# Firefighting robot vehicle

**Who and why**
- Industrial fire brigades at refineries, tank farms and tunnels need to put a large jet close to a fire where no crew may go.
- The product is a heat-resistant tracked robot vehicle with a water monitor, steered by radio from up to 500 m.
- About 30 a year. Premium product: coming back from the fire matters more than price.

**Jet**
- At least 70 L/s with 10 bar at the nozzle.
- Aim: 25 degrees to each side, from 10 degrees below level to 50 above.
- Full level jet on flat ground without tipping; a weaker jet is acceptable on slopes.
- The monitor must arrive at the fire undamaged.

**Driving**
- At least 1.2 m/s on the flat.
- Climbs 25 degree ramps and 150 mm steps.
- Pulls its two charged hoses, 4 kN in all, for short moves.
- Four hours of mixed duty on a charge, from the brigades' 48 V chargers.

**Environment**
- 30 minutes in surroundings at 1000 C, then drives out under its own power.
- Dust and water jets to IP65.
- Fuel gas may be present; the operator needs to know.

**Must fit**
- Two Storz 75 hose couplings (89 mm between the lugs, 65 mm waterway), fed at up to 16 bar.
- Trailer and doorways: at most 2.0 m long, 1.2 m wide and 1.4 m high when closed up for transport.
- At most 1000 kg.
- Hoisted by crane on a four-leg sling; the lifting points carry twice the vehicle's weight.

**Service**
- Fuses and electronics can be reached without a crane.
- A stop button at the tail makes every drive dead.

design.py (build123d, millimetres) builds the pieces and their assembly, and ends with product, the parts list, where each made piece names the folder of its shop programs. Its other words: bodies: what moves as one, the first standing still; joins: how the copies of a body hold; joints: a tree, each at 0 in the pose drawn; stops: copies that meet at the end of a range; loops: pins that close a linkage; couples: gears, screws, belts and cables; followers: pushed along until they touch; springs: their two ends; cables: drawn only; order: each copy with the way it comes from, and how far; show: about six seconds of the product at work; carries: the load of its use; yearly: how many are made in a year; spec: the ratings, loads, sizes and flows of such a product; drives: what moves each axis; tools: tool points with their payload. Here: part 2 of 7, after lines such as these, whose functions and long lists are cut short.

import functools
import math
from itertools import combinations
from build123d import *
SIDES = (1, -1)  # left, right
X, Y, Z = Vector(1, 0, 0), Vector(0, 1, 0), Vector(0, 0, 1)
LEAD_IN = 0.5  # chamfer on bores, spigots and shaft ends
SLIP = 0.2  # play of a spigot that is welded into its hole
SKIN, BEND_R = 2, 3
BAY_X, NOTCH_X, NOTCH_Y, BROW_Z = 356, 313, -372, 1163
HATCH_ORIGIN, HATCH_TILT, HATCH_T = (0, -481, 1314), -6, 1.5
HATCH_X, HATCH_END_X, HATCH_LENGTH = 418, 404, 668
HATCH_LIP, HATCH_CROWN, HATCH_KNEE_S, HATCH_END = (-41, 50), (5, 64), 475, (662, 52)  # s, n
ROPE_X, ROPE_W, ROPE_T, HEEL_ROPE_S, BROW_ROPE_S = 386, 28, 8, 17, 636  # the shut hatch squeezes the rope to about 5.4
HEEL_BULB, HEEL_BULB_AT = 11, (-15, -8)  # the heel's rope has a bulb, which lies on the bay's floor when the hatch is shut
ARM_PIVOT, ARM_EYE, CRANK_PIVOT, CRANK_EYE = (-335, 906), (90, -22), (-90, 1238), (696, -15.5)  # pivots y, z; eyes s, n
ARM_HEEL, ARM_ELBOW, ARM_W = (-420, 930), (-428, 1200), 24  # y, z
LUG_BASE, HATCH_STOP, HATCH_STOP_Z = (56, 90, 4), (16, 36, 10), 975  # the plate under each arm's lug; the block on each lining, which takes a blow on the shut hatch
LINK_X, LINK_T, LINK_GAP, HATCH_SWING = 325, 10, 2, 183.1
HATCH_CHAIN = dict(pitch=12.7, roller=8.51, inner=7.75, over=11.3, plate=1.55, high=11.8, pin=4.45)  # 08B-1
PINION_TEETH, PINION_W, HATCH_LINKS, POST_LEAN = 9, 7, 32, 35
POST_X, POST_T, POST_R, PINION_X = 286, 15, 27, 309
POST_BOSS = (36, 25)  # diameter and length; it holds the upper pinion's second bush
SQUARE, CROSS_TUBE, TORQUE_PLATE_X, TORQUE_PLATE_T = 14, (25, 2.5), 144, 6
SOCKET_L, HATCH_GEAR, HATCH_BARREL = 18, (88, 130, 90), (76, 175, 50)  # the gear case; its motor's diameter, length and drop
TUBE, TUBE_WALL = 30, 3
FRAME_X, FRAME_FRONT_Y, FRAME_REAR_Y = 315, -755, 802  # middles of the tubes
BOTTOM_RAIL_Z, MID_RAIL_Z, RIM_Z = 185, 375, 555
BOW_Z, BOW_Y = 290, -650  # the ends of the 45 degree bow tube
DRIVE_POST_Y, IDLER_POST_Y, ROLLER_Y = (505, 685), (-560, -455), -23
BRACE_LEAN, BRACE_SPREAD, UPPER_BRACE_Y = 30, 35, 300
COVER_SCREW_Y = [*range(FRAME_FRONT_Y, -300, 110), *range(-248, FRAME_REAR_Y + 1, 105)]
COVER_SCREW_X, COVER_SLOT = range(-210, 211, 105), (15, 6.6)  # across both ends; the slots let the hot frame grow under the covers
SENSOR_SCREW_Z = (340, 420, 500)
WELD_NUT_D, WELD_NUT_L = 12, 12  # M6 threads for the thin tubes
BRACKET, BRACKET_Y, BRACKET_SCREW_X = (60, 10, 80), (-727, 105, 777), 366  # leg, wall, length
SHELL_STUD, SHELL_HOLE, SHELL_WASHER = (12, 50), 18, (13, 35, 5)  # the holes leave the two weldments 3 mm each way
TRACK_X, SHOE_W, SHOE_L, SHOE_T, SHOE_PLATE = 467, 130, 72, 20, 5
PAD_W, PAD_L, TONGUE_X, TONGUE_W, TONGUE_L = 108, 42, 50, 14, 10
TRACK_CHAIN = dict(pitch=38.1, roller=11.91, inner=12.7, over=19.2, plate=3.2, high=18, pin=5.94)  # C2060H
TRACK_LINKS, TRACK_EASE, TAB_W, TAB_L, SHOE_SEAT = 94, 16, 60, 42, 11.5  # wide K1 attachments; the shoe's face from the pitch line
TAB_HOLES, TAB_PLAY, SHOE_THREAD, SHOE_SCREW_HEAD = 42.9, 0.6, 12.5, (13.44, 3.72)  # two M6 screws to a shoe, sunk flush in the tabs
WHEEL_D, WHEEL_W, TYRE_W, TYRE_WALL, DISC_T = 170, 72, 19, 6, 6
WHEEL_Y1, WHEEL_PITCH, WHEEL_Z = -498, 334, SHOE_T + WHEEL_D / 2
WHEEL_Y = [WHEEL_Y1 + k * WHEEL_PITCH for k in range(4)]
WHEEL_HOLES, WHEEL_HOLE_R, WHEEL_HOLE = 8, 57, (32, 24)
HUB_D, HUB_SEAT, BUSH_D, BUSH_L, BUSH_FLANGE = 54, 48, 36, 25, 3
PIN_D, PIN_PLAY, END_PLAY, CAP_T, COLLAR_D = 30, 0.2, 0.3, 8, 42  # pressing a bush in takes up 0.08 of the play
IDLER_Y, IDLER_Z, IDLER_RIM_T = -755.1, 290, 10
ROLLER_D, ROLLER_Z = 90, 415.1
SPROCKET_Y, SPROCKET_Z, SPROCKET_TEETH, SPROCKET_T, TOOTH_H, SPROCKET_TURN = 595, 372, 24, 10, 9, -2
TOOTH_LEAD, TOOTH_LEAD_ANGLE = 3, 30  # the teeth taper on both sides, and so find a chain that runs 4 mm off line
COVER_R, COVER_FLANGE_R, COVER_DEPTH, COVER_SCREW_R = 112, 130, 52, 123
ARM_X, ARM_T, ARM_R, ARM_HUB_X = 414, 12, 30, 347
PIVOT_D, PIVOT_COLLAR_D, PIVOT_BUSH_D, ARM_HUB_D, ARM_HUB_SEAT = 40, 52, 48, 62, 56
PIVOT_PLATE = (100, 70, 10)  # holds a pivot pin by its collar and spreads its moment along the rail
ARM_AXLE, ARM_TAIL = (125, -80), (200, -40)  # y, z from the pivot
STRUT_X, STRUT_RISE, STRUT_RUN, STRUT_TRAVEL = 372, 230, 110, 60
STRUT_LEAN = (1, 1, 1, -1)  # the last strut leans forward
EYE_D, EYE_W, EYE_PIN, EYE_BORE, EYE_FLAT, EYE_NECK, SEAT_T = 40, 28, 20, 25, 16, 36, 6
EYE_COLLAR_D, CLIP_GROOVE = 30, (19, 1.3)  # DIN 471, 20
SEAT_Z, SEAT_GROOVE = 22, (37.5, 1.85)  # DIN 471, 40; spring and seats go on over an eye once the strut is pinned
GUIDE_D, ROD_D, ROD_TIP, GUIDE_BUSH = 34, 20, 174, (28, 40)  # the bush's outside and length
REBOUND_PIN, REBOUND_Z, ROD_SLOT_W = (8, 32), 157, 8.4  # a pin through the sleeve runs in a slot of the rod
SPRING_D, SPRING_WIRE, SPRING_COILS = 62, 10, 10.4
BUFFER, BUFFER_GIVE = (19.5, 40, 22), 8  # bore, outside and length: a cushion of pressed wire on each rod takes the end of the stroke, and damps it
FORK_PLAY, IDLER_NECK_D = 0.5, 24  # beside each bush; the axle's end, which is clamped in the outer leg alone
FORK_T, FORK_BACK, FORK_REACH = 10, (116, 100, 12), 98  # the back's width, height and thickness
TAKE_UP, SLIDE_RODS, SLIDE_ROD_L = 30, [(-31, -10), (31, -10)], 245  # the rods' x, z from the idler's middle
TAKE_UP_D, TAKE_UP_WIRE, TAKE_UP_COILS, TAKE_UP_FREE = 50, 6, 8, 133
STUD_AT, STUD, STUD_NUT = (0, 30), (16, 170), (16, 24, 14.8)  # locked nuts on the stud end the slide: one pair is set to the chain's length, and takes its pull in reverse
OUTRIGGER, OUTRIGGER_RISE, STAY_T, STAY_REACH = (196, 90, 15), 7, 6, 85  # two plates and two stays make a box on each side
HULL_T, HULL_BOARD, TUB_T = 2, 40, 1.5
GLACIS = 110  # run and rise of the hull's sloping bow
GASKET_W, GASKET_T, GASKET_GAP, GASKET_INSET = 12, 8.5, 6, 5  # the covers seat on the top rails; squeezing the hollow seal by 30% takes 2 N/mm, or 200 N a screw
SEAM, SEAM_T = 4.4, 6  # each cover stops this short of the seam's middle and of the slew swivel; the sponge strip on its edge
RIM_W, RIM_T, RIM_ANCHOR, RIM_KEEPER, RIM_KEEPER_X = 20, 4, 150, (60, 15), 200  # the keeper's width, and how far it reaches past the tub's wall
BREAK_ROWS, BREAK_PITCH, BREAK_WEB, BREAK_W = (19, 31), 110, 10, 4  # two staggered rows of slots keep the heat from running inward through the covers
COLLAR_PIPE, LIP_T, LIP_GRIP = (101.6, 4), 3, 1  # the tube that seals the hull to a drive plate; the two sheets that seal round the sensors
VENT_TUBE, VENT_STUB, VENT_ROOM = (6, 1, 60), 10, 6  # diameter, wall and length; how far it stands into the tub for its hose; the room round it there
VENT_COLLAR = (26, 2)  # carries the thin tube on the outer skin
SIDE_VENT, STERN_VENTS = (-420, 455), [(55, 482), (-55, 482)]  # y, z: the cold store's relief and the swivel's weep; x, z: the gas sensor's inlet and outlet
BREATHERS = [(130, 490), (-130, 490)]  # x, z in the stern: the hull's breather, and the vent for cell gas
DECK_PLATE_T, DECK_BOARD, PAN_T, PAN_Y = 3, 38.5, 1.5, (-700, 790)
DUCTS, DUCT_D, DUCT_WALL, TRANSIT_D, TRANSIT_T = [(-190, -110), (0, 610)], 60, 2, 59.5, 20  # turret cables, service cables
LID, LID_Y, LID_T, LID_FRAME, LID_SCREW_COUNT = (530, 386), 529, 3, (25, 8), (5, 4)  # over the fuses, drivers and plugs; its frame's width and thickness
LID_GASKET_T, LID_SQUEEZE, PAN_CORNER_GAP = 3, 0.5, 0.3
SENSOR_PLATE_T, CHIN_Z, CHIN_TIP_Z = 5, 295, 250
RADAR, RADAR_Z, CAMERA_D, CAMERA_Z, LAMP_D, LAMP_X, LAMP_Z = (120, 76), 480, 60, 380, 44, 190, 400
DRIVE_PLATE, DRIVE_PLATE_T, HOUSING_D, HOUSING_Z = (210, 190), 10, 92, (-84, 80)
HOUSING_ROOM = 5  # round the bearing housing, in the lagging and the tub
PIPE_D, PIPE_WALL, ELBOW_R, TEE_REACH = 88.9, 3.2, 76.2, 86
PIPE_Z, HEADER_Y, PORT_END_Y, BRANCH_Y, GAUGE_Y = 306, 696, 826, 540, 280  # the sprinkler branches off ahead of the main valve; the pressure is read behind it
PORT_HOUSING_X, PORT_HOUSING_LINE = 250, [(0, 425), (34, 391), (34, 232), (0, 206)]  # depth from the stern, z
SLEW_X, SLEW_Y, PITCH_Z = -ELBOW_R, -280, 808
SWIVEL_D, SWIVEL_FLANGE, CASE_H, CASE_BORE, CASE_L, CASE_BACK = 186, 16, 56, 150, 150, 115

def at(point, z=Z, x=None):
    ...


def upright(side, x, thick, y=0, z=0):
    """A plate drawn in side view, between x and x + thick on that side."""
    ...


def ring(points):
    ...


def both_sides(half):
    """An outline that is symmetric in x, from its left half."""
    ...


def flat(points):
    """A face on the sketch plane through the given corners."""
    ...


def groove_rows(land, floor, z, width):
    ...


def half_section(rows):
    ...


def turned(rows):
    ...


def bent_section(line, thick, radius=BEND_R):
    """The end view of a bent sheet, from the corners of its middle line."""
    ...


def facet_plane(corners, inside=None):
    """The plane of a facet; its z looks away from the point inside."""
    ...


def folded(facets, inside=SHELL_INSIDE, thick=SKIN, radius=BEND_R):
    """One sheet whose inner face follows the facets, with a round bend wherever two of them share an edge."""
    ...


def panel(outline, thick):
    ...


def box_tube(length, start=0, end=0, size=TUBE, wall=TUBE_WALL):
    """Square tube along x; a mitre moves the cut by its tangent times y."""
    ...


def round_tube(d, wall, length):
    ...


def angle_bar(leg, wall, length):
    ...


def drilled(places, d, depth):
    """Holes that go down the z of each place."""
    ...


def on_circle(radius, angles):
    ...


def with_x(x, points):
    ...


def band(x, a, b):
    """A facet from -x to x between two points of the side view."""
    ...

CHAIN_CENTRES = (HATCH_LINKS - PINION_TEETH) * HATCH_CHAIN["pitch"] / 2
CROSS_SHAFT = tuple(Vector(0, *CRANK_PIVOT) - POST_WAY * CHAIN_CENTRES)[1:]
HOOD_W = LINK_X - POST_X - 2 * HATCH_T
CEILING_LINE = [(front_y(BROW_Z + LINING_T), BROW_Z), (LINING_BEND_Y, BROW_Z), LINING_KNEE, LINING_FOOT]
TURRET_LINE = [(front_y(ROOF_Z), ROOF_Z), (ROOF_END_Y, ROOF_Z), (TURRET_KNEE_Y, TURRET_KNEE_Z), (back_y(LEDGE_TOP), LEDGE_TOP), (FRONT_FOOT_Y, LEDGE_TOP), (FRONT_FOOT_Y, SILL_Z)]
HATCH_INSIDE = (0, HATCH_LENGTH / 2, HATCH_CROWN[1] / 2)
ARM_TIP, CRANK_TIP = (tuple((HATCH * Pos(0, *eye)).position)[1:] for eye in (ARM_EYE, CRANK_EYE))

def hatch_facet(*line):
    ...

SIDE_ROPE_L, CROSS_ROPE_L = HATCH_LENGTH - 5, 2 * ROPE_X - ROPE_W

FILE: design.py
def make_rope_seal(length):
    """It hangs under z = 0 and runs along y."""
    with BuildPart() as piece:
        with BuildSketch(Plane.XZ):
            RectangleRounded(ROPE_W, ROPE_T, 2, align=(Align.CENTER, Align.MAX))
        extrude(amount=-length)
    return piece.part


def make_heel_seal():
    with BuildPart() as piece:
        add(make_rope_seal(CROSS_ROPE_L))
        with BuildSketch(Plane.XZ.offset(-CROSS_ROPE_L / 2)):
            with Locations(HEEL_BULB_AT):
                Circle(HEEL_BULB / 2)
        extrude(amount=BAY_X, both=True)
    return piece.part


def make_arm_lug():
    with BuildPart() as piece:
        with BuildSketch():
            add(flat(both_sides([(30, -ARM_EYE[1] - LUG_BASE[2]), (30, -ARM_EYE[1] - LUG_BASE[2] - 4), (11.2, -8.4)])))
            Circle(14)
            Circle(5, mode=Mode.SUBTRACT)
        extrude(amount=LINK_T)
    return piece.part


def make_lug_base():
    return panel(RectangleRounded(*LUG_BASE[:2], 5), LUG_BASE[2])


def make_hatch_stop():
    return panel(RectangleRounded(*HATCH_STOP[:2], 4), HATCH_STOP[2])


def make_crank_lug():
    """It lies against the hatch's top end."""
    end = facet_plane(hatch_facet(HATCH_END, (HATCH_LENGTH, HATCH_T)), HATCH_INSIDE).offset(HATCH_T)
    foot = [(end.origin.Y - end.z_dir.Z * (n - end.origin.Z) / end.z_dir.Y - CRANK_EYE[0], n - CRANK_EYE[1]) for n in (HATCH_T, 40)]
    with BuildPart() as piece:
        with BuildSketch():
            add(flat([*foot, (foot[1][0] + 4, foot[1][1]), (9.6, 7.2), (-7.2, -9.6)]))
            Circle(12)
            Circle(5, mode=Mode.SUBTRACT)
        extrude(amount=LINK_T)
    return piece.part


def from_pivot(point, pivot):
    return (point[0] - pivot[0], point[1] - pivot[1])


ARM_POINTS = [from_pivot(p, ARM_PIVOT) for p in (ARM_PIVOT, ARM_HEEL, ARM_ELBOW, ARM_TIP)]
CRANK_LENGTH = math.dist(CRANK_TIP, CRANK_PIVOT)
CRANK_ANGLE = math.degrees(math.atan2(CRANK_TIP[1] - CRANK_PIVOT[1], CRANK_TIP[0] - CRANK_PIVOT[0]))
SQUARE_TURN = 90 - POST_LEAN - CRANK_ANGLE  # the crank's broached square
LINK_BORE, POST_BORE = 16, 25


def bar_between(a, b, width):
    with BuildSketch(mode=Mode.PRIVATE) as bar:
        SlotCenterPoint(Vector(a) * 0.5 + Vector(b) * 0.5, b, width)
    return bar.sketch


def make_hatch_arm():
    pivot, heel, elbow, tip = ARM_POINTS
    with BuildPart() as piece:
        with BuildSketch():
            add(flat([pivot, heel, elbow]))
            offset(amount=ARM_W / 2)
            add(bar_between(elbow, tip, ARM_W))
            with Locations(pivot, tip):
                Circle(16)
                Circle(LINK_BORE / 2, mode=Mode.SUBTRACT)
            add(offset(offset(flat([pivot, heel, elbow]), -ARM_W / 2 - 4, mode=Mode.PRIVATE), 4, mode=Mode.PRIVATE), mode=Mode.SUBTRACT)
        extrude(amount=LINK_T)
    return piece.part


def make_crank(square=SQUARE):
    with BuildPart() as piece:
        with BuildSketch():
            add(flat([(0, -15), (CRANK_LENGTH, -9), (CRANK_LENGTH, 9), (0, 15)]))
            Circle(20)
            Rectangle(square, square, rotation=SQUARE_TURN, mode=Mode.SUBTRACT)
            with Locations((CRANK_LENGTH, 0)):
                Circle(13)
                Circle(LINK_BORE / 2, mode=Mode.SUBTRACT)
        extrude(amount=LINK_T)
    return piece.part


def bush_rows(bore, outside, length, flange_d, flange):
    """A flanged bronze bush that is tight in its seat; z = 0 is the flange's seating face."""
    outside += 0.08 if outside > 25 else 0.06
    return [(bore, -flange, 0.3), (flange_d, -flange, 0.3), (flange_d, 0), (outside, 0), (outside, length, LEAD_IN), (bore, length, 0.3)]


LINK_FLANGE = 1.3  # it leaves a link of the thickest painted plate free under its screw's head
LINK_BUSH = bush_rows(12.15, LINK_BORE, LINK_T - 0.3, 22, LINK_FLANGE)
POST_BUSH = bush_rows(20.05, POST_BORE, POST_T, 32, 2)
ARM_BOSS = [(0, 0), (50, 0, LEAD_IN), (50, 4), (26, 4), (26, BAY_X - LINK_X - LINK_T - LINK_GAP, LEAD_IN), (0, BAY_X - LINK_X - LINK_T - LINK_GAP)]


def make_link_bush():
    return turned(LINK_BUSH)


def make_post_bush():
    return turned(POST_BUSH)


def make_arm_boss():
    with BuildPart() as piece:
        revolve(half_section(ARM_BOSS), Axis.Z)
        add(drilled([Pos(0, 0, ARM_BOSS[-1][1])], 10, ARM_BOSS[-1][1]), mode=Mode.SUBTRACT)
    return piece.part


def post_place(side, x, thick):
    """Origin on the crank's pivot, x up the post."""
    return upright(side, x, thick, *CRANK_PIVOT) * Rot(0, 0, 90 - POST_LEAN)


HOOD_SCREW, HOOD_THREAD = at((-20, POST_R, POST_T / 2), Y, X), 12


def make_hatch_post():
    with BuildPart() as piece:
        with BuildSketch():
            add(bar_between((-CHAIN_CENTRES, 0), (0, 0), 2 * POST_R))
            with Locations((0, 0), (-CHAIN_CENTRES, 0)):
                Circle(POST_BORE / 2, mode=Mode.SUBTRACT)
        extrude(amount=POST_T)
        add(drilled([HOOD_SCREW], 5, HOOD_THREAD), mode=Mode.SUBTRACT)
    return piece.part


def make_post_boss():
    return make_ring(POST_BORE, *POST_BOSS)


HOOD_LEGS = (42, 33)


def make_hood(side):
    with BuildPart() as piece:
        with BuildSketch():
            add(bar_between((-100, 0), (0, 0), 2 * (POST_R + HATCH_T)))
            add(bar_between((-100, 0), (0, 0), 2 * POST_R), mode=Mode.SUBTRACT)
            add(flat([(-HOOD_LEGS[0], 50), (-HOOD_LEGS[0], 0), (-HOOD_LEGS[1], 0), (-HOOD_LEGS[1], -50), (-200, -50), (-200, 50)]), mode=Mode.SUBTRACT)
        extrude(amount=HOOD_W)
        add(drilled([HOOD_SCREW * Pos(0, 0, HATCH_T)], 5.5, 3), mode=Mode.SUBTRACT)
        if side < 0:
            mirror(about=Plane.XY, mode=Mode.REPLACE)
    return piece.part


def make_hood_cheek():
    """It shuts the hood's open side, and stands on the roof."""
    turret = offset(flat(TURRET_LINE), SKIN + 0.3, kind=Kind.INTERSECTION)
    with BuildPart() as piece:
        with BuildSketch():
            add(bar_between((-2 * POST_R, 0), (0, 0), 2 * (POST_R + HATCH_T)))
            add(Rot(0, 0, POST_LEAN - 90) * Pos(-CRANK_PIVOT[0], -CRANK_PIVOT[1]) * turret, mode=Mode.SUBTRACT)
            Circle((PINION_NECK_D + 1) / 2, mode=Mode.SUBTRACT)
        extrude(amount=HATCH_T)
    return piece.part


def pitch_radius(chain, teeth):
    return chain["pitch"] / 2 / math.sin(math.pi / teeth)


def sprocket_outline(chain, teeth, tooth, flare):
    """Roller seats on the pitch circle, the first on +x, with straight flanks that open by flare."""
    seat, radius = chain["roller"] / 2 + 0.1, pitch_radius(chain, teeth)
    touch = Vector(0, seat).rotate(Axis.Z, flare)
    mouth = touch + Vector(2 * tooth + seat, 0).rotate(Axis.Z, flare)
    with BuildSketch(mode=Mode.PRIVATE) as outline:
        Circle(radius + tooth)
        with PolarLocations(radius, teeth):
            Circle(seat, mode=Mode.SUBTRACT)
            add(flat([(touch.X, touch.Y), (touch.X, -touch.Y), (mouth.X, -mouth.Y), (mouth.X, mouth.Y)]), mode=Mode.SUBTRACT)
    return outline.sketch


PINION_TOOTH, PINION_FLARE, PINION_NECK_D = 2.4, 28, 22.5
PINION_PLAY = 0.8  # end play, so that the circlip goes in on the thickest painted post
PINION_COLLAR, PINION_TEETH_Z = POST_T + 2 + PINION_PLAY, PINION_X - POST_X  # z from the post's inner face
PINION_TIP_D = 2 * (pitch_radius(HATCH_CHAIN, PINION_TEETH) + PINION_TOOTH)
CRANK_SEAT_Z, PLUG_L, PINION_THREAD = LINK_X - POST_X, 16, 14
UPPER_CLIP_Z = -POST_BOSS[1] - 2
PINION_HEAD = [(19.9, PINION_COLLAR), (PINION_NECK_D, PINION_COLLAR), (PINION_NECK_D, PINION_TEETH_Z), (PINION_TIP_D, PINION_TEETH_Z, 0.8), (PINION_TIP_D, PINION_TEETH_Z + PINION_W, 0.8)]
UPPER_PINION = [(0, UPPER_CLIP_Z - 4), (19.9, UPPER_CLIP_Z - 4, LEAD_IN), *groove_rows(19.9, 19, UPPER_CLIP_Z - 0.65, 1.3), *PINION_HEAD, (PINION_NECK_D, PINION_TEETH_Z + PINION_W), (PINION_NECK_D, CRANK_SEAT_Z), (18, CRANK_SEAT_Z), (18, CRANK_SEAT_Z + LINK_T - 0.5, LEAD_IN), (0, CRANK_SEAT_Z + LINK_T - 0.5)]
LOWER_PINION = [(0, -4 - PLUG_L), (17.5, -4 - PLUG_L, LEAD_IN), (17.5, -4), (19.9, -4, LEAD_IN), *groove_rows(19.9, 19, -0.65, 1.3), *PINION_HEAD, (0, PINION_TEETH_Z + PINION_W)]  # the cross shaft holds its inner end


def make_pinion(rows, square_z, square_length):
    with BuildPart() as piece:
        revolve(half_section(rows), Axis.Z)
        with BuildSketch(Plane.XY.offset(PINION_TEETH_Z)):
            Circle(PINION_TIP_D)
            add(sprocket_outline(HATCH_CHAIN, PINION_TEETH, PINION_TOOTH + 0.05, PINION_FLARE), mode=Mode.SUBTRACT)
        extrude(amount=PINION_W, mode=Mode.SUBTRACT)
        with BuildSketch(Plane.XY.offset(square_z)):
            Circle(SQUARE)
            Rectangle(SQUARE - 0.06, SQUARE - 0.06, mode=Mode.SUBTRACT)
        extrude(amount=square_length, mode=Mode.SUBTRACT)
        if square_length > 0:
            add(drilled([Pos(0, 0, rows[-1][1])], 6, PINION_THREAD), mode=Mode.SUBTRACT)
    return piece.part


def make_upper_pinion():
    return make_pinion(UPPER_PINION, CRANK_SEAT_Z, LINK_T)


def make_lower_pinion():
    return make_pinion(LOWER_PINION, -4, -PLUG_L)


CROSS_TUBE_L = 2 * (POST_X - 4 - SOCKET_L)


def make_cross_shaft():
    return box_tube(CROSS_TUBE_L, size=CROSS_TUBE[0], wall=CROSS_TUBE[1])


def make_shaft_socket():  # welded flush to the cross shaft's end
    with BuildPart() as piece:
        with BuildSketch():
            RectangleRounded(CROSS_TUBE[0], CROSS_TUBE[0], CROSS_TUBE[1] + 1)
            Rectangle(SQUARE, SQUARE, mode=Mode.SUBTRACT)
        extrude(amount=SOCKET_L)
    return piece.part


HATCH_MOTOR_SCREWS = [(-30, 28), (28, 24), (30, -30)]  # y, z from the cross shaft
SPRINKLER = (-150, 15)


def make_torque_plate():  # a rib under the ceiling, from the brow to the first fold
    front, top = round(CEILING_LINE[0][0] - CROSS_SHAFT[0] + 2), BROW_Z - CROSS_SHAFT[1]
    with BuildPart() as piece:
        with BuildSketch():
            add(flat([(front, top), (front, top - 10), (-175, -5), (-60, -5), (-40, 17), (17, 17), (17, -45), (45, -45), (45, top - 20), (25, top)]))
            with Locations(HATCH_MOTOR_SCREWS):
                Circle(4.5, mode=Mode.SUBTRACT)
            with Locations(SPRINKLER):
                Circle(8, mode=Mode.SUBTRACT)
            Circle(22, mode=Mode.SUBTRACT)
        extrude(amount=TORQUE_PLATE_T)
    return piece.part


# ================================================================ the frame

FRAME_FACE_X, TOP_RAIL_Z = FRAME_X + TUBE / 2, RIM_Z - TUBE / 2
HULL_X = FRAME_X - TUBE / 2
PIVOT_Y = [y - ARM_AXLE[0] for y in WHEEL_Y]
STRUT_FOOT = [(y + ARM_TAIL[0], BOTTOM_RAIL_Z + ARM_TAIL[1]) for y in PIVOT_Y]
STRUT_HEAD = [(y + lean * STRUT_RUN, z + STRUT_RISE) for (y, z), lean in zip(STRUT_FOOT, STRUT_LEAN)]
STRUT_L = math.hypot(STRUT_RUN, STRUT_RISE)
PIN_SPIGOT = 20
BOW_MITRE = 22.5
LOW_BAY, HIGH_BAY = MID_RAIL_Z - BOTTOM_RAIL_Z - TUBE, TOP_RAIL_Z - MID_RAIL_Z - TUBE
# Each tube's length and its two mitres
TUBES = {
    "Top rail": (FRAME_REAR_Y - FRAME_FRONT_Y + TUBE, 0, 0),
    "Mid rail": (DRIVE_POST_Y[0] - FRAME_FRONT_Y - TUBE, 0, 0),
    "Bottom rail": (FRAME_REAR_Y + TUBE / 2 - BOW_Y, BOW_MITRE, 0),
    "Bow tube": (math.hypot(BOW_Y - FRAME_FRONT_Y, BOW_Z - BOTTOM_RAIL_Z), BOW_MITRE, -BOW_MITRE),
    "Front post": (RIM_Z - TUBE - BOW_Z, -BOW_MITRE, 0),
    "Tall post": (LOW_BAY + HIGH_BAY + TUBE, 0, 0),
    "Idler post": (LOW_BAY, 0, 0),
    "Roller post": (HIGH_BAY, 0, 0),
    "Brace": (LOW_BAY / math.cos(math.radians(BRACE_LEAN)), -BRACE_LEAN, -BRACE_LEAN),
    "Upper brace": (HIGH_BAY / math.cos(math.radians(BRACE_LEAN)), BRACE_LEAN, BRACE_LEAN),
    "Cross tube": (2 * HULL_X, 0, 0),
    "End rail": (2 * HULL_X, 0, 0),
}
# Holes along each tube: in its +y wall for a weld nut, or through both sides for a pin
NUTS_AT = {"Top rail": [y - FRAME_FRONT_Y + TUBE / 2 for y in COVER_SCREW_Y], "End rail": [x + HULL_X for x in COVER_SCREW_X], "Front post": [z - BOW_Z for z in SENSOR_SCREW_Z]}
PINS_AT = {
    "Mid rail": (EYE_PIN + SLIP, [y - FRAME_FRONT_Y - TUBE / 2 for y, _ in STRUT_HEAD]),
    "Bottom rail": (PIN_SPIGOT + SLIP, [y - BOW_Y for y in PIVOT_Y]),
    "Roller post": (PIN_SPIGOT + SLIP, [ROLLER_Z - MID_RAIL_Z - TUBE / 2]),
}


def make_frame_tube(name):
    with BuildPart() as piece:
        add(box_tube(*TUBES[name]))
        if name in NUTS_AT:
            add(drilled([at((x, TUBE / 2, 0), Y) for x in NUTS_AT[name]], WELD_NUT_D + SLIP, TUBE / 2), mode=Mode.SUBTRACT)
        if name in PINS_AT:
            add(drilled([Pos(x, 0, TUBE / 2) for x in PINS_AT[name][1]], PINS_AT[name][0], TUBE), mode=Mode.SUBTRACT)
    return piece.part


WELD_NUT = [(0, -WELD_NUT_L), (WELD_NUT_D, -WELD_NUT_L, LEAD_IN), (WELD_NUT_D, 0, 1.5), (0, 0)]  # welded in its chamfer, dressed flush, then tapped M6


def make_weld_nut():
    with BuildPart() as piece:
        revolve(half_section(WELD_NUT), Axis.Z)
        add(drilled([Pos()], 6, WELD_NUT_L), mode=Mode.SUBTRACT)
    return piece.part


BRACKET_HOLE = at((BRACKET_SCREW_X - FRAME_FACE_X, BRACKET[1], BRACKET[2] / 2), Y)


def make_shell_bracket():
    with BuildPart() as piece:
        add(angle_bar(*BRACKET))
        add(drilled([BRACKET_HOLE], SHELL_HOLE, BRACKET[1]), mode=Mode.SUBTRACT)
    return piece.part


def make_pivot_plate():
    with BuildPart() as piece:
        with BuildSketch():
            RectangleRounded(*PIVOT_PLATE[:2], 10)
            Circle((PIVOT_COLLAR_D + SLIP) / 2, mode=Mode.SUBTRACT)
        extrude(amount=PIVOT_PLATE[2])
    return piece.part


STAY_L = IDLER_POST_Y[1] - IDLER_POST_Y[0] - OUTRIGGER[2]


def make_outrigger(seat=BUSH_D):
    """Its origin lies in line with the idler's middle; x points away from the frame."""
    length, high, thick = OUTRIGGER
    with BuildPart() as piece:
        with BuildSketch():
            with Locations((FRAME_FACE_X - TRACK_X, OUTRIGGER_RISE)):
                Rectangle(length, high, align=(Align.MIN, Align.CENTER))
            with Locations(SLIDE_RODS):
                Circle(seat / 2, mode=Mode.SUBTRACT)
            with Locations(STUD_AT):
                Circle(STUD[0] / 2 + 1, mode=Mode.SUBTRACT)
        extrude(amount=thick)
    return piece.part


def make_stay():
    return panel(Rectangle(STAY_REACH, STAY_L), STAY_T)


# ================================================================ wheels, arms and struts

WHEEL_FACE_X = TRACK_X - WHEEL_W / 2  # the inner face of every wheel's hub
COLLAR_X = WHEEL_FACE_X - BUSH_FLANGE - END_PLAY / 2  # where a wheel's journal starts
JOURNAL_L = WHEEL_W + 2 * BUSH_FLANGE + END_PLAY
ARM_HUB_L = ARM_X + ARM_T - ARM_HUB_X
BUSH = bush_rows(PIN_D, BUSH_D, BUSH_L, COLLAR_D + 2, BUSH_FLANGE)
PIVOT_BUSH = bush_rows(PIVOT_D, PIVOT_BUSH_D, BUSH_L, PIVOT_COLLAR_D + 2, BUSH_FLANGE)
DISC_Z = WHEEL_W / 2 - 1 - DISC_T
WHEEL_HUB = [(BUSH_D, -WHEEL_W / 2, LEAD_IN), (HUB_SEAT, -WHEEL_W / 2, LEAD_IN), (HUB_SEAT, -DISC_Z), (HUB_D, -DISC_Z), (HUB_D, DISC_Z), (HUB_SEAT, DISC_Z), (HUB_SEAT, WHEEL_W / 2, LEAD_IN), (BUSH_D, WHEEL_W / 2, LEAD_IN)]
ARM_HUB = [(PIVOT_BUSH_D, 0, LEAD_IN), (ARM_HUB_D, 0, 1), (ARM_HUB_D, ARM_HUB_L - ARM_T), (ARM_HUB_SEAT, ARM_HUB_L - ARM_T), (ARM_HUB_SEAT, ARM_HUB_L, LEAD_IN), (PIVOT_BUSH_D, ARM_HUB_L, LEAD_IN)]
ROLLER_GROOVE = (ROLLER_D - 44, WHEEL_W / 2 - TYRE_W)  # the chain passes here
ROLLER = [(BUSH_D, -WHEEL_W / 2, LEAD_IN), (ROLLER_D, -WHEEL_W / 2, 1), (ROLLER_D, -ROLLER_GROOVE[1]), (ROLLER_GROOVE[0], -ROLLER_GROOVE[1]), ROLLER_GROOVE, (ROLLER_D, ROLLER_GROOVE[1]), (ROLLER_D, WHEEL_W / 2, 1), (BUSH_D, WHEEL_W / 2, LEAD_IN)]
AXLE_CAP, PIVOT_CAP = ([(11, 0), (d, 0, LEAD_IN), (d, CAP_T, 2), (22.6, CAP_T), (11, CAP_T - 5.8)] for d in (COLLAR_D, PIVOT_COLLAR_D))  # countersunk for ISO 10642 M10
CAP_THREAD = 24


def stub_rows(spigot, spigot_length, collar, journal, bore=PIN_D, collar_d=COLLAR_D):
    """A stub axle: z = 0 where its collar bears, with the welded spigot behind."""
    d = bore - PIN_PLAY
    return [(0, -spigot_length), (spigot, -spigot_length, LEAD_IN), (spigot, 0), (collar_d, 0), (collar_d, collar), (d, collar), (d, collar + journal, 1), (0, collar + journal)]


PIVOT_PIN = stub_rows(PIN_SPIGOT, TUBE - 0.5, ARM_HUB_X - BUSH_FLANGE - END_PLAY / 2 - FRAME_FACE_X, ARM_HUB_L + 2 * BUSH_FLANGE + END_PLAY, PIVOT_D, PIVOT_COLLAR_D)

ROLLER_PIN = stub_rows(PIN_SPIGOT, TUBE - 0.5, COLLAR_X - FRAME_FACE_X, JOURNAL_L)
WHEEL_AXLE = stub_rows(PIN_D, ARM_T - 2, COLLAR_X - ARM_X - ARM_T, JOURNAL_L)
JOURNAL_END_X = COLLAR_X + JOURNAL_L
FORK_X = [COLLAR_X - FORK_PLAY - FORK_T, JOURNAL_END_X + FORK_PLAY]
IDLER_SHOULDER = FORK_X[1] - FORK_X[0]
IDLER_AXLE = [(0, -2), (PIN_D - PIN_PLAY, -2, 1), (PIN_D - PIN_PLAY, IDLER_SHOULDER, LEAD_IN), (IDLER_NECK_D, IDLER_SHOULDER), (IDLER_NECK_D, IDLER_SHOULDER + FORK_T - 1, 1), (0, IDLER_SHOULDER + FORK_T - 1)]
EYE_SHOULDER = STRUT_X - EYE_W / 2 - END_PLAY / 2 - FRAME_FACE_X
CLIP_Z = EYE_SHOULDER + EYE_W + END_PLAY


def strut_pin_rows(spigot_length):
    d = EYE_PIN - PIN_PLAY
    groove = groove_rows(d, CLIP_GROOVE[0], CLIP_Z + CLIP_GROOVE[1] / 2, CLIP_GROOVE[1])
    return [(0, -spigot_length), (EYE_PIN, -spigot_length, LEAD_IN), (EYE_PIN, 0), (EYE_COLLAR_D, 0), (EYE_COLLAR_D, EYE_SHOULDER, LEAD_IN), (d, EYE_SHOULDER), *groove, (d, CLIP_Z + 4, LEAD_IN), (0, CLIP_Z + 4)]


HEAD_PIN, FOOT_PIN = strut_pin_rows(TUBE - 0.5), strut_pin_rows(ARM_T - 2)
EYE_END = 18
SLEEVE_MOUTH = EYE_NECK + BUFFER[2] - BUFFER_GIVE + STRUT_TRAVEL
SLEEVE_L = STRUT_L - SLEEVE_MOUTH
SLEEVE_FLOOR = STRUT_L - ROD_TIP - STRUT_TRAVEL - 2
STRUT_EYE = [(0, -EYE_END), (EYE_D, -EYE_END, 3), *groove_rows(EYE_D, SEAT_GROOVE[0], SEAT_Z - SEAT_GROOVE[1] / 2, SEAT_GROOVE[1]), (EYE_D, EYE_NECK, 1)]
STRUT_ROD = [*STRUT_EYE, (ROD_D - 0.1, EYE_NECK), (ROD_D - 0.1, ROD_TIP, 1), (0, ROD_TIP)]
STRUT_SLEEVE = [*STRUT_EYE, (GUIDE_D, EYE_NECK), (GUIDE_D, SLEEVE_L, 1), (GUIDE_BUSH[0], SLEEVE_L, LEAD_IN), (GUIDE_BUSH[0], SLEEVE_L - GUIDE_BUSH[1]), (ROD_D + 1, SLEEVE_L - GUIDE_BUSH[1]), (ROD_D + 1, SLEEVE_FLOOR), (0, SLEEVE_FLOOR)]
ROD_SLOT_L = STRUT_TRAVEL + REBOUND_PIN[0]  # the pin reaches the slot's other end only when the buffer is spent
ROD_SLOT_Z = REBOUND_Z + (REBOUND_PIN[0] - ROD_SLOT_L) / 2
REBOUND_HOLE = at((GUIDE_D / 2, 0, STRUT_L - REBOUND_Z), X)
SPRING_L = STRUT_L - 2 * (SEAT_Z + SEAT_T)


def make_bush(rows=BUSH):  # its graphite plugs are left out
    return turned(rows)


def make_plain_bush(bore, seat, length):
    return turned([(bore, 0, LEAD_IN), (seat + 0.05, 0, 0.3), (seat + 0.05, length, LEAD_IN), (bore, length, 0.3)])


def make_axle_cap():
    return turned(AXLE_CAP)


def make_pivot_cap():
    return turned(PIVOT_CAP)


def make_tapped_axle(rows):
    with BuildPart() as piece:
        revolve(half_section(rows), Axis.Z)
        add(drilled([Pos(0, 0, rows[-1][1])], 10, CAP_THREAD), mode=Mode.SUBTRACT)
    return piece.part


def make_strut_pin(rows):
    return turned(rows)


def make_wheel_hub():
    return turned(WHEEL_HUB)


def make_wheel_disc(d=WHEEL_D - 2 * TYRE_WALL - SLIP, bore=HUB_SEAT + SLIP, thick=DISC_T):
    with BuildPart() as piece:
        with BuildSketch():
            Circle(d / 2)
            Circle(bore / 2, mode=Mode.SUBTRACT)
            with PolarLocations(WHEEL_HOLE_R, WHEEL_HOLES):
                SlotOverall(*WHEEL_HOLE, rotation=90, mode=Mode.SUBTRACT)
        extrude(amount=thick)
    return piece.part


def make_tyre():
    return round_tube(WHEEL_D, TYRE_WALL, TYRE_W)


WRAP_R = math.hypot(WHEEL_D / 2 - SHOE_SEAT, TRACK_CHAIN["pitch"] / 2)  # of the chain's pins round a wheel


def make_idler_disc():  # the chain's rollers run on it
    with BuildPart() as piece:
        with BuildSketch():
            Circle(round(WRAP_R - TRACK_CHAIN["roller"] / 2, 1))
            Circle((HUB_D + SLIP) / 2, mode=Mode.SUBTRACT)
            with PolarLocations(47, WHEEL_HOLES):
                Circle(11, mode=Mode.SUBTRACT)
        extrude(amount=IDLER_RIM_T)
    return piece.part


def make_roller():
    return turned(ROLLER)


def make_arm_hub():
    return turned(ARM_HUB)


def make_arm():
    with BuildPart() as piece:
        with BuildSketch():
            add(flat([(0, 0), ARM_AXLE, ARM_TAIL]))
            offset(amount=ARM_R + 4)
            Circle(ARM_HUB_SEAT / 2 + 10)
            for place, d in (((0, 0), ARM_HUB_SEAT), (ARM_AXLE, PIN_D), (ARM_TAIL, EYE_PIN)):
                with Locations(place):
                    Circle((d + SLIP) / 2, mode=Mode.SUBTRACT)
        extrude(amount=ARM_T)
    return piece.part


def make_strut_end(rows):
    with BuildPart() as piece:
        revolve(half_section(rows), Axis.Z)
        with Locations([(side * (EYE_W + EYE_D) / 2, 0, EYE_FLAT) for side in SIDES]):
            Box(EYE_D, EYE_D, 2 * EYE_D, align=(Align.CENTER, Align.CENTER, Align.MAX), mode=Mode.SUBTRACT)
        add(drilled([at((EYE_D / 2, 0, 0), X)], EYE_BORE, EYE_D), mode=Mode.SUBTRACT)
    return piece.part


EYE_BUSH = [(EYE_PIN, -EYE_W / 2, 0.3), (EYE_BORE + 0.06, -EYE_W / 2, LEAD_IN), (EYE_BORE + 0.06, EYE_W / 2, LEAD_IN), (EYE_PIN, EYE_W / 2, 0.3)]


def make_eye_bush():
    return turned(EYE_BUSH)


def make_strut_rod():
    with BuildPart() as piece:
        add(make_strut_end(STRUT_ROD))
        with BuildSketch(Plane((0, 0, ROD_SLOT_Z), Z, X)):
            SlotOverall(ROD_SLOT_L, ROD_SLOT_W)
        extrude(amount=ROD_D, both=True, mode=Mode.SUBTRACT)
    return piece.part


def make_strut_sleeve():
    with BuildPart() as piece:
        add(make_strut_end(STRUT_SLEEVE))
        add(drilled([REBOUND_HOLE], REBOUND_PIN[0], GUIDE_D), mode=Mode.SUBTRACT)
    return piece.part


def make_buffer():
    return make_ring(*BUFFER)


def make_spring_seat():
    return make_ring(EYE_D + SLIP, SPRING_D, SEAT_T)


# 70 N/mm. Drawn on its rebound stop, a strut pushes with 350 N, the last pair with 1120 N; the robot's weight closes them 2 to 10 mm.
# The full level jet closes the last pair 30 mm of the 52 before the buffer, and pitches the hull 2.4 degrees.
def make_spring():
    return round_tube(SPRING_D, SPRING_WIRE, SPRING_L)


def strut_place(side, k):
    """Origin in the strut's lower eye, z up the strut."""
    (y, z), (head_y, head_z) = STRUT_FOOT[k], STRUT_HEAD[k]
    return at((side * STRUT_X, y, z), (0, head_y - y, head_z - z), X)


def bump_angle(k):
    """How far arm k swings until the strut is closed."""
    tail, head = Vector(ARM_TAIL), Vector(from_pivot(STRUT_HEAD[k], (PIVOT_Y[k], BOTTOM_RAIL_Z)))
    closed = math.acos((tail.length**2 + head.length**2 - (STRUT_L - STRUT_TRAVEL) ** 2) / (2 * tail.length * head.length))
    return round(tail.get_angle(head) - math.degrees(closed), 2)


FORK_BACK_Y = IDLER_Y + FORK_REACH
OUTRIGGER_REACH = IDLER_POST_Y[0] - OUTRIGGER[2] / 2 - FORK_BACK_Y  # from the front of the fork's back to the first outrigger
TAKE_UP_L = OUTRIGGER_REACH - FORK_BACK[2]
SLIDE_ROD = [(0, 1), (PIN_SPIGOT, 1, LEAD_IN), (PIN_SPIGOT, FORK_BACK[2]), (PIN_D - PIN_PLAY, FORK_BACK[2]), (PIN_D - PIN_PLAY, SLIDE_ROD_L, 1.5), (0, SLIDE_ROD_L)]
STOP_NUT_Z = [OUTRIGGER_REACH - k * STUD_NUT[2] for k in (2, 1)] + [OUTRIGGER_REACH + OUTRIGGER[2] + TAKE_UP + k * STUD_NUT[2] for k in (0, 1)]


def make_fork_leg(bore=PIN_D):
    with BuildPart() as piece:
        with BuildSketch():
            add(flat([(-6, -24.27), (FORK_REACH, -FORK_BACK[1] / 2), (FORK_REACH, FORK_BACK[1] / 2), (-6, 24.27)]))
            Circle(25)
            Circle((bore + SLIP) / 2, mode=Mode.SUBTRACT)
            with Locations((58, 0)):
                SlotOverall(44, 30, mode=Mode.SUBTRACT)
        extrude(amount=FORK_T)
    return piece.part


def make_outer_fork_leg():
    return make_fork_leg(IDLER_NECK_D)


def make_fork_back():
    with BuildPart() as piece:
        with BuildSketch():
            Rectangle(*FORK_BACK[:2])
            with Locations(SLIDE_RODS):
                Circle((PIN_SPIGOT + SLIP) / 2, mode=Mode.SUBTRACT)
            with Locations(STUD_AT):
                Circle(STUD[0] / 2, mode=Mode.SUBTRACT)
        extrude(amount=FORK_BACK[2])
    return piece.part


def make_slide_rod():
    return turned(SLIDE_ROD)


# 16.6 N/mm. Two push each idler with 1840 N, and still with 840 N at the slide's end, where it has taken up 54 mm of chain.
def make_take_up_spring():
    return round_tube(TAKE_UP_D, TAKE_UP_WIRE, TAKE_UP_L)


# ================================================================ the tracks

def chain_pins(wheels, chain, links, first=0.0):
    """The pins of a chain that runs anticlockwise round wheels of (centre, radius), the first at that angle on the first wheel."""
    wheels, pieces = [(Vector(c), r) for c, r in wheels], []
    leave = [math.atan2((b - a).Y, (b - a).X) - math.acos((r - s) / (b - a).length) for (a, r), (b, s) in ring(wheels)]
    rim = lambda wheel, turn: wheel[0] + Vector(math.cos(turn), math.sin(turn)) * wheel[1]
    for k, wheel in enumerate(wheels + wheels[:1]):
        start = leave[k - 1] if k else math.radians(first)
        wrap = (leave[k % len(wheels)] - start) % math.tau
        pieces += [tuple(rim(wheel, start + wrap * n / 200))[:2] for n in range(201)]
    pins, k = [pieces[0]], 0
    while len(pins) <= links:
        while math.dist(pieces[k + 1], pins[-1]) < chain["pitch"]:
            k += 1
        a, b = Vector(pieces[k]) - Vector(pins[-1]), Vector(pieces[k + 1]) - Vector(pieces[k])
        share = (math.sqrt(a.dot(b) ** 2 - b.dot(b) * (a.dot(a) - chain["pitch"] ** 2)) - a.dot(b)) / b.dot(b)
        pieces[k] = tuple(Vector(pieces[k]) + b * share)[:2]
        pins.append(pieces[k])
    return pins


def link_places(pins):
    return [Location(((a[0] + b[0]) / 2, (a[1] + b[1]) / 2), math.degrees(math.atan2(b[1] - a[1], b[0] - a[0]))) for a, b in zip(pins, pins[1:])]


@functools.cache
def track_links():
    lift = WRAP_R - WHEEL_D / 2 + SHOE_SEAT  # the bottom run lies against the wheels, and eases off the end ones
    wheels = [((SPROCKET_Y, SPROCKET_Z), pitch_radius(TRACK_CHAIN, SPROCKET_TEETH)), ((IDLER_Y, IDLER_Z), WRAP_R), ((WHEEL_Y[0] - TRACK_EASE, WHEEL_Z + lift), WRAP_R), ((WHEEL_Y[-1] + TRACK_EASE, WHEEL_Z + lift), WRAP_R)]
    return link_places(chain_pins(wheels, TRACK_CHAIN, TRACK_LINKS, 45 + SPROCKET_TURN))


@functools.cache
def hatch_links():
    radius = pitch_radius(HATCH_CHAIN, PINION_TEETH)
    return link_places(chain_pins([((0, 0), radius), ((-CHAIN_CENTRES, 0), radius)], HATCH_CHAIN, HATCH_LINKS))


def make_chain(chain, places, tabs=False):
    inside = chain["over"] / 2 + 0.1
    with BuildPart() as inner:
        with BuildSketch():
            SlotCenterToCenter(chain["pitch"], chain["high"])
        extrude(amount=chain["over"] / 2, both=True)
        Box(3 * chain["pitch"], 2 * chain["high"], chain["inner"], mode=Mode.SUBTRACT)
        with GridLocations(chain["pitch"], 0, 2, 1):
            Cylinder(chain["roller"] / 2, chain["inner"])
            Cylinder(chain["pin"] / 2 + 0.15, chain["over"], mode=Mode.SUBTRACT)
    with BuildPart() as outer:
        with BuildSketch(Plane.XY.offset(inside)):
            SlotCenterToCenter(chain["pitch"], chain["high"])
            if tabs:
                Rectangle(TAB_L, SHOE_SEAT, align=(Align.CENTER, Align.MAX))
        extrude(amount=chain["plate"])
        if tabs:
            with Locations((0, -SHOE_SEAT, inside)):
                Box(TAB_L, chain["plate"], TAB_W / 2 - inside, align=(Align.CENTER, Align.MAX, Align.MIN))
            with Locations(at((0, -SHOE_SEAT, TAB_HOLES / 2), Y)):
                CounterSinkHole(3.3, SHOE_SCREW_HEAD[0] / 2, chain["plate"] + 1, 90)
        mirror(about=Plane.XY)
        with GridLocations(chain["pitch"], 0, 2, 1):
            Cylinder(chain["pin"] / 2, 2 * (inside + chain["plate"] + 1))
    links = inner.part.solid(), outer.part.solid()
    return Part(Compound([links[k % 2].moved(place) for k, place in enumerate(places)]).wrapped)


SHOE_HOLES = [at((side * TAB_HOLES / 2, 0, TRACK_CHAIN["plate"]), -Z) for side in SIDES]
SHOE_SINK = 8  # takes the foot of the screw's head


def make_shoe_casting():
    """x runs across the track, y along it, z out from the face that the wheels roll on. The chain's tabs lie flush in the recess."""
    with BuildPart() as piece:
        with BuildSketch() as plan:
            Rectangle(SHOE_W, SHOE_L)
            with Locations([(side * TONGUE_X, SHOE_L / 2) for side in SIDES]):
                Rectangle(TONGUE_W, 2 * TONGUE_L)
            with Locations([(side * TONGUE_X, -SHOE_L / 2) for side in SIDES]):
                Rectangle(TONGUE_W + 5, 2 * TONGUE_L, mode=Mode.SUBTRACT)
            fillet(plan.vertices(), 2)
        extrude(amount=SHOE_PLATE)
        with BuildSketch(Plane.XY.offset(SHOE_PLATE)):
            RectangleRounded(PAD_W + 6, PAD_L + 6, 10)
        with BuildSketch(Plane.XY.offset(SHOE_T)):
            RectangleRounded(PAD_W - 4, PAD_L - 4, 5)
        loft(ruled=True)
        fillet(piece.faces().filter_by(Axis.Z).sort_by(Axis.Z)[1].inner_wires().edges(), 1.5)
        with BuildSketch():
            RectangleRounded(TAB_W + 2 * TAB_PLAY, TAB_L + 2 * TAB_PLAY, 1)
        extrude(amount=TRACK_CHAIN["plate"], mode=Mode.SUBTRACT)
        fillet(piece.edges(Select.LAST).group_by(Axis.Z)[-1], 0.5)
    return piece.part


def make_shoe():
    with BuildPart() as piece:
        add(make_shoe_casting())
        with Locations(SHOE_HOLES):
            CounterSinkHole(3, SHOE_SINK / 2, SHOE_THREAD, 90)
    return piece.part


def shoe_places(side):
    return [upright(1, side * TRACK_X, 0) * link * at((0, -SHOE_SEAT, 0), -Y, Z) for link in track_links()[1::2]]


SPROCKET_FLARE, SPROCKET_BORE = 35, 60
COVER_SCREWS = on_circle(COVER_SCREW_R, range(45, 360, 90))
SPROCKET_TIP_R = pitch_radius(TRACK_CHAIN, SPROCKET_TEETH) + TOOTH_H


def make_sprocket_blank():
    with BuildPart() as piece:
        with BuildSketch():
            add(sprocket_outline(TRACK_CHAIN, SPROCKET_TEETH, TOOTH_H, SPROCKET_FLARE))
            Circle((SPROCKET_BORE + SLIP) / 2, mode=Mode.SUBTRACT)
            with PolarLocations(75, 6):
                Circle(24, mode=Mode.SUBTRACT)
            with Locations(COVER_SCREWS):
                Circle(2.5, mode=Mode.SUBTRACT)
        extrude(amount=SPROCKET_T)
    return piece.part


def make_sprocket():
    slope = math.tan(math.radians(TOOTH_LEAD_ANGLE))
    heel, tip, deep = 2 * (SPROCKET_TIP_R - TOOTH_LEAD / slope), 2 * (SPROCKET_TIP_R + 1), TOOTH_LEAD + slope
    with BuildPart() as piece:
        add(make_sprocket_blank())
        revolve(half_section([(0, 0), (heel, 0), (tip, deep), (tip, SPROCKET_T - deep), (heel, SPROCKET_T), (0, SPROCKET_T)]), Axis.Z, mode=Mode.INTERSECT)
    return piece.part


COVER_T, COVER_BEND_R = 1.5, 4
COVER_LINE = [(0, COVER_T / 2), (COVER_R - 4, COVER_T / 2), (COVER_R, COVER_DEPTH - COVER_T / 2), (COVER_FLANGE_R, COVER_DEPTH - COVER_T / 2)]


def make_sprocket_cover():
    with BuildPart() as piece:
        revolve(Plane.XZ * bent_section(COVER_LINE, COVER_T, COVER_BEND_R), Axis.Z)
        add(drilled([Pos(*p, COVER_DEPTH) for p in COVER_SCREWS], 5.5, COVER_T), mode=Mode.SUBTRACT)
    return piece.part


# ================================================================ the hull

HULL_FRONT_Y, HULL_REAR_Y, HULL_FLOOR_Z = FRAME_FRONT_Y + TUBE / 2, FRAME_REAR_Y - TUBE / 2, BOTTOM_RAIL_Z + TUBE / 2
HULL_WALL = HULL_T + HULL_BOARD + TUB_T
TUB_X, TUB_FLOOR_Z = HULL_X - HULL_WALL, HULL_FLOOR_Z + HULL_WALL
HULL_TOP = RIM_Z - GASKET_GAP - RIM_T
PORT_X = TEE_REACH + ELBOW_R
PORT_HOUSING = [(HULL_REAR_Y + depth, z) for depth, z in PORT_HOUSING_LINE]
SENSOR_FACE_Y = FRAME_FRONT_Y - TUBE / 2 - SENSOR_PLATE_T
ROUND_SENSORS = [(0, CAMERA_Z, CAMERA_D)] + [(side * LAMP_X, LAMP_Z, LAMP_D) for side in SIDES]
RADAR_SCREWS = [(a * (RADAR[0] / 2 + 10), b * (RADAR[1] / 2 - 8)) for a in SIDES for b in SIDES]


def sensor_screws(d):
    return [(side * (d / 2 + 9), 0) for side in SIDES]


def hull_line(depth):
    """The hull's side view at that depth under its outer face."""
    front, floor, rear, top = HULL_FRONT_Y + depth, HULL_FLOOR_Z + depth, HULL_REAR_Y - depth, HULL_TOP
    glacis = GLACIS - depth * (2 - math.sqrt(2))
    return [(front, top), (front, floor + glacis), (front + glacis, floor), (rear, floor), (rear, top)]


def sensor_openings(play=0.5):
    """Seen from the front: x, z."""
    with BuildSketch(mode=Mode.PRIVATE) as openings:
        with Locations((0, RADAR_Z)):
            RectangleRounded(RADAR[0] + 2 * play, RADAR[1] + 2 * play, 6)
        for x, z, d in ROUND_SENSORS:
            with Locations((x, z)):
                Circle(d / 2 + play)
    return openings.sketch


def vent_hole(depth):
    """A vent tube hangs on the outer skin alone, by its collar."""
    return VENT_TUBE[0] + (2 * VENT_ROOM if depth else SLIP / 2)


def make_hull_layer(depth, thick, half_width):
    """Bow, floor and stern of the outer skin, the insulation or the inner tub."""
    with BuildPart() as piece:
        extrude(Plane.YZ * bent_section(hull_line(depth + thick / 2), thick), half_width, both=True)
        with BuildSketch(Plane.XZ.offset(-HULL_FRONT_Y)):
            add(sensor_openings())
        extrude(amount=-HULL_WALL, mode=Mode.SUBTRACT)
        with BuildSketch(Plane.XZ.offset(-HULL_REAR_Y)):
            if depth:
                with Locations((0, PIPE_Z)):
                    SlotCenterToCenter(2 * PORT_X, PIPE_D + 3)
            else:
                with Locations([(side * PORT_X, PIPE_Z) for side in SIDES]):
                    Circle(PIPE_D / 2 + SLIP)
            with Locations(STERN_VENTS):
                Circle(vent_hole(depth) / 2)
            with Locations(BREATHERS):
                Circle((WELD_BOSS[1][0] + SLIP) / 2)
        extrude(amount=HULL_WALL, mode=Mode.SUBTRACT)
    return piece.part


def make_hull_flank(depth, thick, room, corner_r=0):
    with BuildPart() as piece:
        with BuildSketch() as plan:
            add(flat(hull_line(depth)))
            if corner_r:
                fillet(plan.vertices().sort_by(Axis.Y)[:3], corner_r)
            with Locations((SPROCKET_Y, SPROCKET_Z)):
                Circle(HOUSING_D / 2 + room, mode=Mode.SUBTRACT)
            with Locations(SIDE_VENT):
                Circle(vent_hole(depth) / 2, mode=Mode.SUBTRACT)
        extrude(amount=thick)
    return piece.part


def make_hull_skin():
    return make_hull_layer(0, HULL_T, HULL_X - HULL_T)


def make_hull_blanket():
    return make_hull_layer(HULL_T, HULL_BOARD, TUB_X + TUB_T)


def make_tub():
    return make_hull_layer(HULL_T + HULL_BOARD, TUB_T, TUB_X)


def make_hull_side():
    return make_hull_flank(0, HULL_T, 0.5)


def make_hull_side_board():
    return make_hull_flank(HULL_T + 1.5, HULL_BOARD, HOUSING_ROOM)


def make_tub_side():
    return make_hull_flank(HULL_T + HULL_BOARD, TUB_T, HOUSING_ROOM, BEND_R + TUB_T)


def heat_break(*sides):
    """Slots on the left of each side, which is given by its two ends."""
    slots = []
    for a, b in sides:
        way = (Vector(b) - Vector(a)).normalized()
        run = math.dist(a, b) - 2 * (BREAK_ROWS[1] + BREAK_W)
        count = round(run / BREAK_PITCH)
        for row, inset in enumerate(BREAK_ROWS):
            first = (Vector(a) + Vector(b) - way * run) / 2 + Z.cross(way) * inset
            slot = SlotOverall(round(run / count - BREAK_WEB), BREAK_W, rotation=90 * abs(way.Y), mode=Mode.PRIVATE)
            slots += [Pos(first + way * run / count * (k + (row + 1) / 2)) * slot for k in range(count - row)]
    return slots


HULL_PLAN = [(-HULL_X, HULL_FRONT_Y), (HULL_X, HULL_FRONT_Y), (HULL_X, HULL_REAR_Y), (-HULL_X, HULL_REAR_Y)]


def make_hull_rim():
    with BuildPart() as piece:
        with BuildSketch():
            add(flat(HULL_PLAN))
            add(offset(flat(HULL_PLAN), -RIM_W, mode=Mode.PRIVATE), mode=Mode.SUBTRACT)
            with Locations([(side * (HULL_X + TUB_X) / 2, SPROCKET_Y) for side in SIDES]):
                Rectangle(HULL_WALL, RIM_ANCHOR)
            with Locations([(side * RIM_KEEPER_X, HULL_FRONT_Y) for side in SIDES]):
                Rectangle(RIM_KEEPER[0], HULL_WALL + RIM_KEEPER[1], align=(Align.CENTER, Align.MIN))
        extrude(amount=RIM_T)
    return piece.part


def make_cover_gasket():  # its hollow core is left out
    with BuildPart() as piece:
        with BuildSketch():
            add(offset(flat(HULL_PLAN), -GASKET_INSET, mode=Mode.PRIVATE))
            add(offset(flat(HULL_PLAN), -GASKET_INSET - GASKET_W, mode=Mode.PRIVATE), mode=Mode.SUBTRACT)
        extrude(amount=GASKET_T)
    return piece.part


def make_seam_gasket():
    """It follows a cover's edge along the seam and half round the slew swivel, which is its origin."""
    with BuildPart() as piece:
        with BuildSketch():
            Circle(SWIVEL_D / 2 + SEAM)
            with Locations((-SLEW_X, SEAM - SEAM_T)):
                Rectangle(2 * HULL_X, SWIVEL_D, align=(Align.CENTER, Align.MAX), mode=Mode.SUBTRACT)
                Rectangle(2 * (HULL_X + PAN_T), SEAM_T, align=(Align.CENTER, Align.MIN))
            Circle(SWIVEL_D / 2 + SEAM - SEAM_T, mode=Mode.SUBTRACT)
        extrude(amount=PAN_TOP - RIM_Z)
    return piece.part


def make_sensor_lip():
    """It grips each sensor's barrel: once in graphite on the hot bow, and once in silicone behind the lagging."""
    low, high = CAMERA_Z - CAMERA_D / 2 - 14, RIM_Z - TUBE - 1
    with BuildPart() as piece:
        with BuildSketch():
            with Locations((0, (low + high) / 2)):
                RectangleRounded(2 * LAMP_X + LAMP_D + 40, high - low, 10)
            add(sensor_openings(-LIP_GRIP), mode=Mode.SUBTRACT)
        extrude(amount=LIP_T)
    return piece.part


def make_vent_tube():
    return round_tube(*VENT_TUBE)


def make_vent_collar():
    return make_ring(vent_hole(0), *VENT_COLLAR)


def make_hull_collar():
    return round_tube(*COLLAR_PIPE, TUBE)


def make_port_plug():
    """It closes the insulation between the two hose ports."""
    with BuildPart() as piece:
        with BuildSketch():
            Rectangle(2 * PORT_X, PIPE_D + 1)
            with GridLocations(2 * PORT_X, 0, 2, 1):
                Circle(60, mode=Mode.SUBTRACT)
        extrude(amount=HULL_BOARD)
    return piece.part


SENSOR_HOLES = [(x + a, z + b) for x, z, d in ROUND_SENSORS for a, b in sensor_screws(d)] + [(a, RADAR_Z + b) for a, b in RADAR_SCREWS]


def make_sensor_plate():
    with BuildPart() as piece:
        with BuildSketch():
            add(flat(both_sides([(0, CHIN_TIP_Z), (FRAME_FACE_X, CHIN_Z), (FRAME_FACE_X, RIM_Z)])))
            add(sensor_openings(), mode=Mode.SUBTRACT)
            with Locations(SENSOR_HOLES):
                Circle(2.5, mode=Mode.SUBTRACT)
            with Locations([(side * FRAME_X, z) for side in SIDES for z in SENSOR_SCREW_Z]):
                Circle(3.3, mode=Mode.SUBTRACT)
        extrude(amount=SENSOR_PLATE_T)
    return piece.part


COVER_ENDS = {"front": (FRAME_FRONT_Y - TUBE / 2, PAN_Y[0], -1), "rear": (FRAME_REAR_Y + TUBE / 2, PAN_Y[1], 1)}  # they meet at the monitor


PAN_TOP = RIM_Z + DECK_PLATE_T + DECK_BOARD + PAN_T
LID_OPENING = tuple(size - 2 * LID_FRAME[0] for size in LID)
LID_Z = PAN_TOP + LID_FRAME[1] + LID_GASKET_T - LID_SQUEEZE
LID_GRID = [[(size - LID_FRAME[0]) * (k / (count - 1) - 0.5) for k in range(count)] for size, count in zip(LID, LID_SCREW_COUNT)]
LID_SCREWS = [(x, y) for x in LID_GRID[0] for y in LID_GRID[1] if abs(x) > LID_OPENING[0] / 2 or abs(y) > LID_OPENING[1] / 2]


def cover_holes(which, play=SLIP):
    with BuildSketch(mode=Mode.PRIVATE) as holes:
        with Locations((SLEW_X, SLEW_Y)):
            Circle(SWIVEL_D / 2 + SEAM)
        if which == "rear":
            with Locations(DUCTS[0]):
                Circle((DUCT_D + play) / 2)
            with Locations(SPINDLE_AT):
                Circle((WELD_BOSS[1][0] + play) / 2)
            with Locations((0, LID_Y)):
                RectangleRounded(*LID_OPENING, 10)
    return holes.sketch


def make_cover_plate(which):
    end, pan_end, way = COVER_ENDS[which]
    under_pan = [(way * HULL_X, SLEW_Y), (way * HULL_X, pan_end), (-way * HULL_X, pan_end), (-way * HULL_X, SLEW_Y)]
    with BuildPart() as piece:
        with BuildSketch():
            add(flat(both_sides([(FRAME_FACE_X - 1, SLEW_Y + way * SEAM), (FRAME_FACE_X - 1, end)])))
            add(cover_holes(which), mode=Mode.SUBTRACT)
            add(heat_break(*ring(under_pan)[:3]), mode=Mode.SUBTRACT)
            with Locations([(side * FRAME_X, y) for side in SIDES for y in COVER_SCREW_Y] + [(x, end - way * TUBE / 2) for x in COVER_SCREW_X]):
                SlotOverall(*COVER_SLOT, rotation=90, mode=Mode.SUBTRACT)
        extrude(amount=DECK_PLATE_T)
    return piece.part


def make_cover_board(which):
    _, end, way = COVER_ENDS[which]
    with BuildPart() as piece:
        with BuildSketch():
            add(flat(both_sides([(HULL_X - BEND_R, SLEW_Y + way * SEAM), (HULL_X - BEND_R, end - way * BEND_R)])))
            add(cover_holes(which, play=3), mode=Mode.SUBTRACT)
        extrude(amount=DECK_BOARD)
    return piece.part


def make_cover_pan(which):
    """Its flaps meet corner to corner; the corners are welded shut, reliefs and all, and the rim is welded to the plate all round."""
    _, end, way = COVER_ENDS[which]
    seam, top, relief, gap = SLEW_Y + way * SEAM, DECK_BOARD, BEND_R + 0.5, PAN_CORNER_GAP
    corner = [(relief, top), (relief, top - relief), (gap, top - relief), (gap, 0)]  # how far short of the corner, and z
    sides = [with_x(side * HULL_X, [(seam, top), *[(end - way * short, z) for short, z in corner], (seam, 0)]) for side in SIDES]
    with BuildPart() as piece:
        add(folded([band(HULL_X, (seam, top), (end, top)), *sides, both_sides([(HULL_X - short, end, z) for short, z in corner])], (0, (seam + end) / 2, 0), PAN_T))
        with BuildSketch(Plane.XY.offset(DECK_BOARD)):
            add(cover_holes(which))
        extrude(amount=PAN_T, mode=Mode.SUBTRACT)
    return piece.part


DUCT_L = DECK_PLATE_T + DECK_BOARD + PAN_T + 5
DUCT_TOPS = [Pos(*DUCTS[0], RIM_Z + DUCT_L), Pos(*DUCTS[1], LID_Z + LID_T + 5)]


def make_duct():
    return round_tube(DUCT_D, DUCT_WALL, DUCT_L)


def make_transit(leads):
    """It opens to take leads that have their plugs on, and is squeezed in the duct's mouth."""
    with BuildPart() as piece:
        with BuildSketch():
            Circle(TRANSIT_D / 2)
            for x, y, d in leads.values():
                with Locations((x, y)):
                    Circle(d / 2, mode=Mode.SUBTRACT)
        extrude(amount=-TRANSIT_T)
    return piece.part


def lid_plate(thick, screw_d, opening):
    with BuildPart() as piece:
        with BuildSketch():
            RectangleRounded(*LID, 12)
            add(opening, mode=Mode.SUBTRACT)
            with Locations(LID_SCREWS):
                Circle(screw_d / 2, mode=Mode.SUBTRACT)
        extrude(amount=thick)
    return piece.part


def make_lid_frame():
    return lid_plate(LID_FRAME[1], 6, RectangleRounded(*LID_OPENING, 10))


def make_lid_gasket():
    return lid_plate(LID_GASKET_T, 6.6, RectangleRounded(*LID_OPENING, 10))
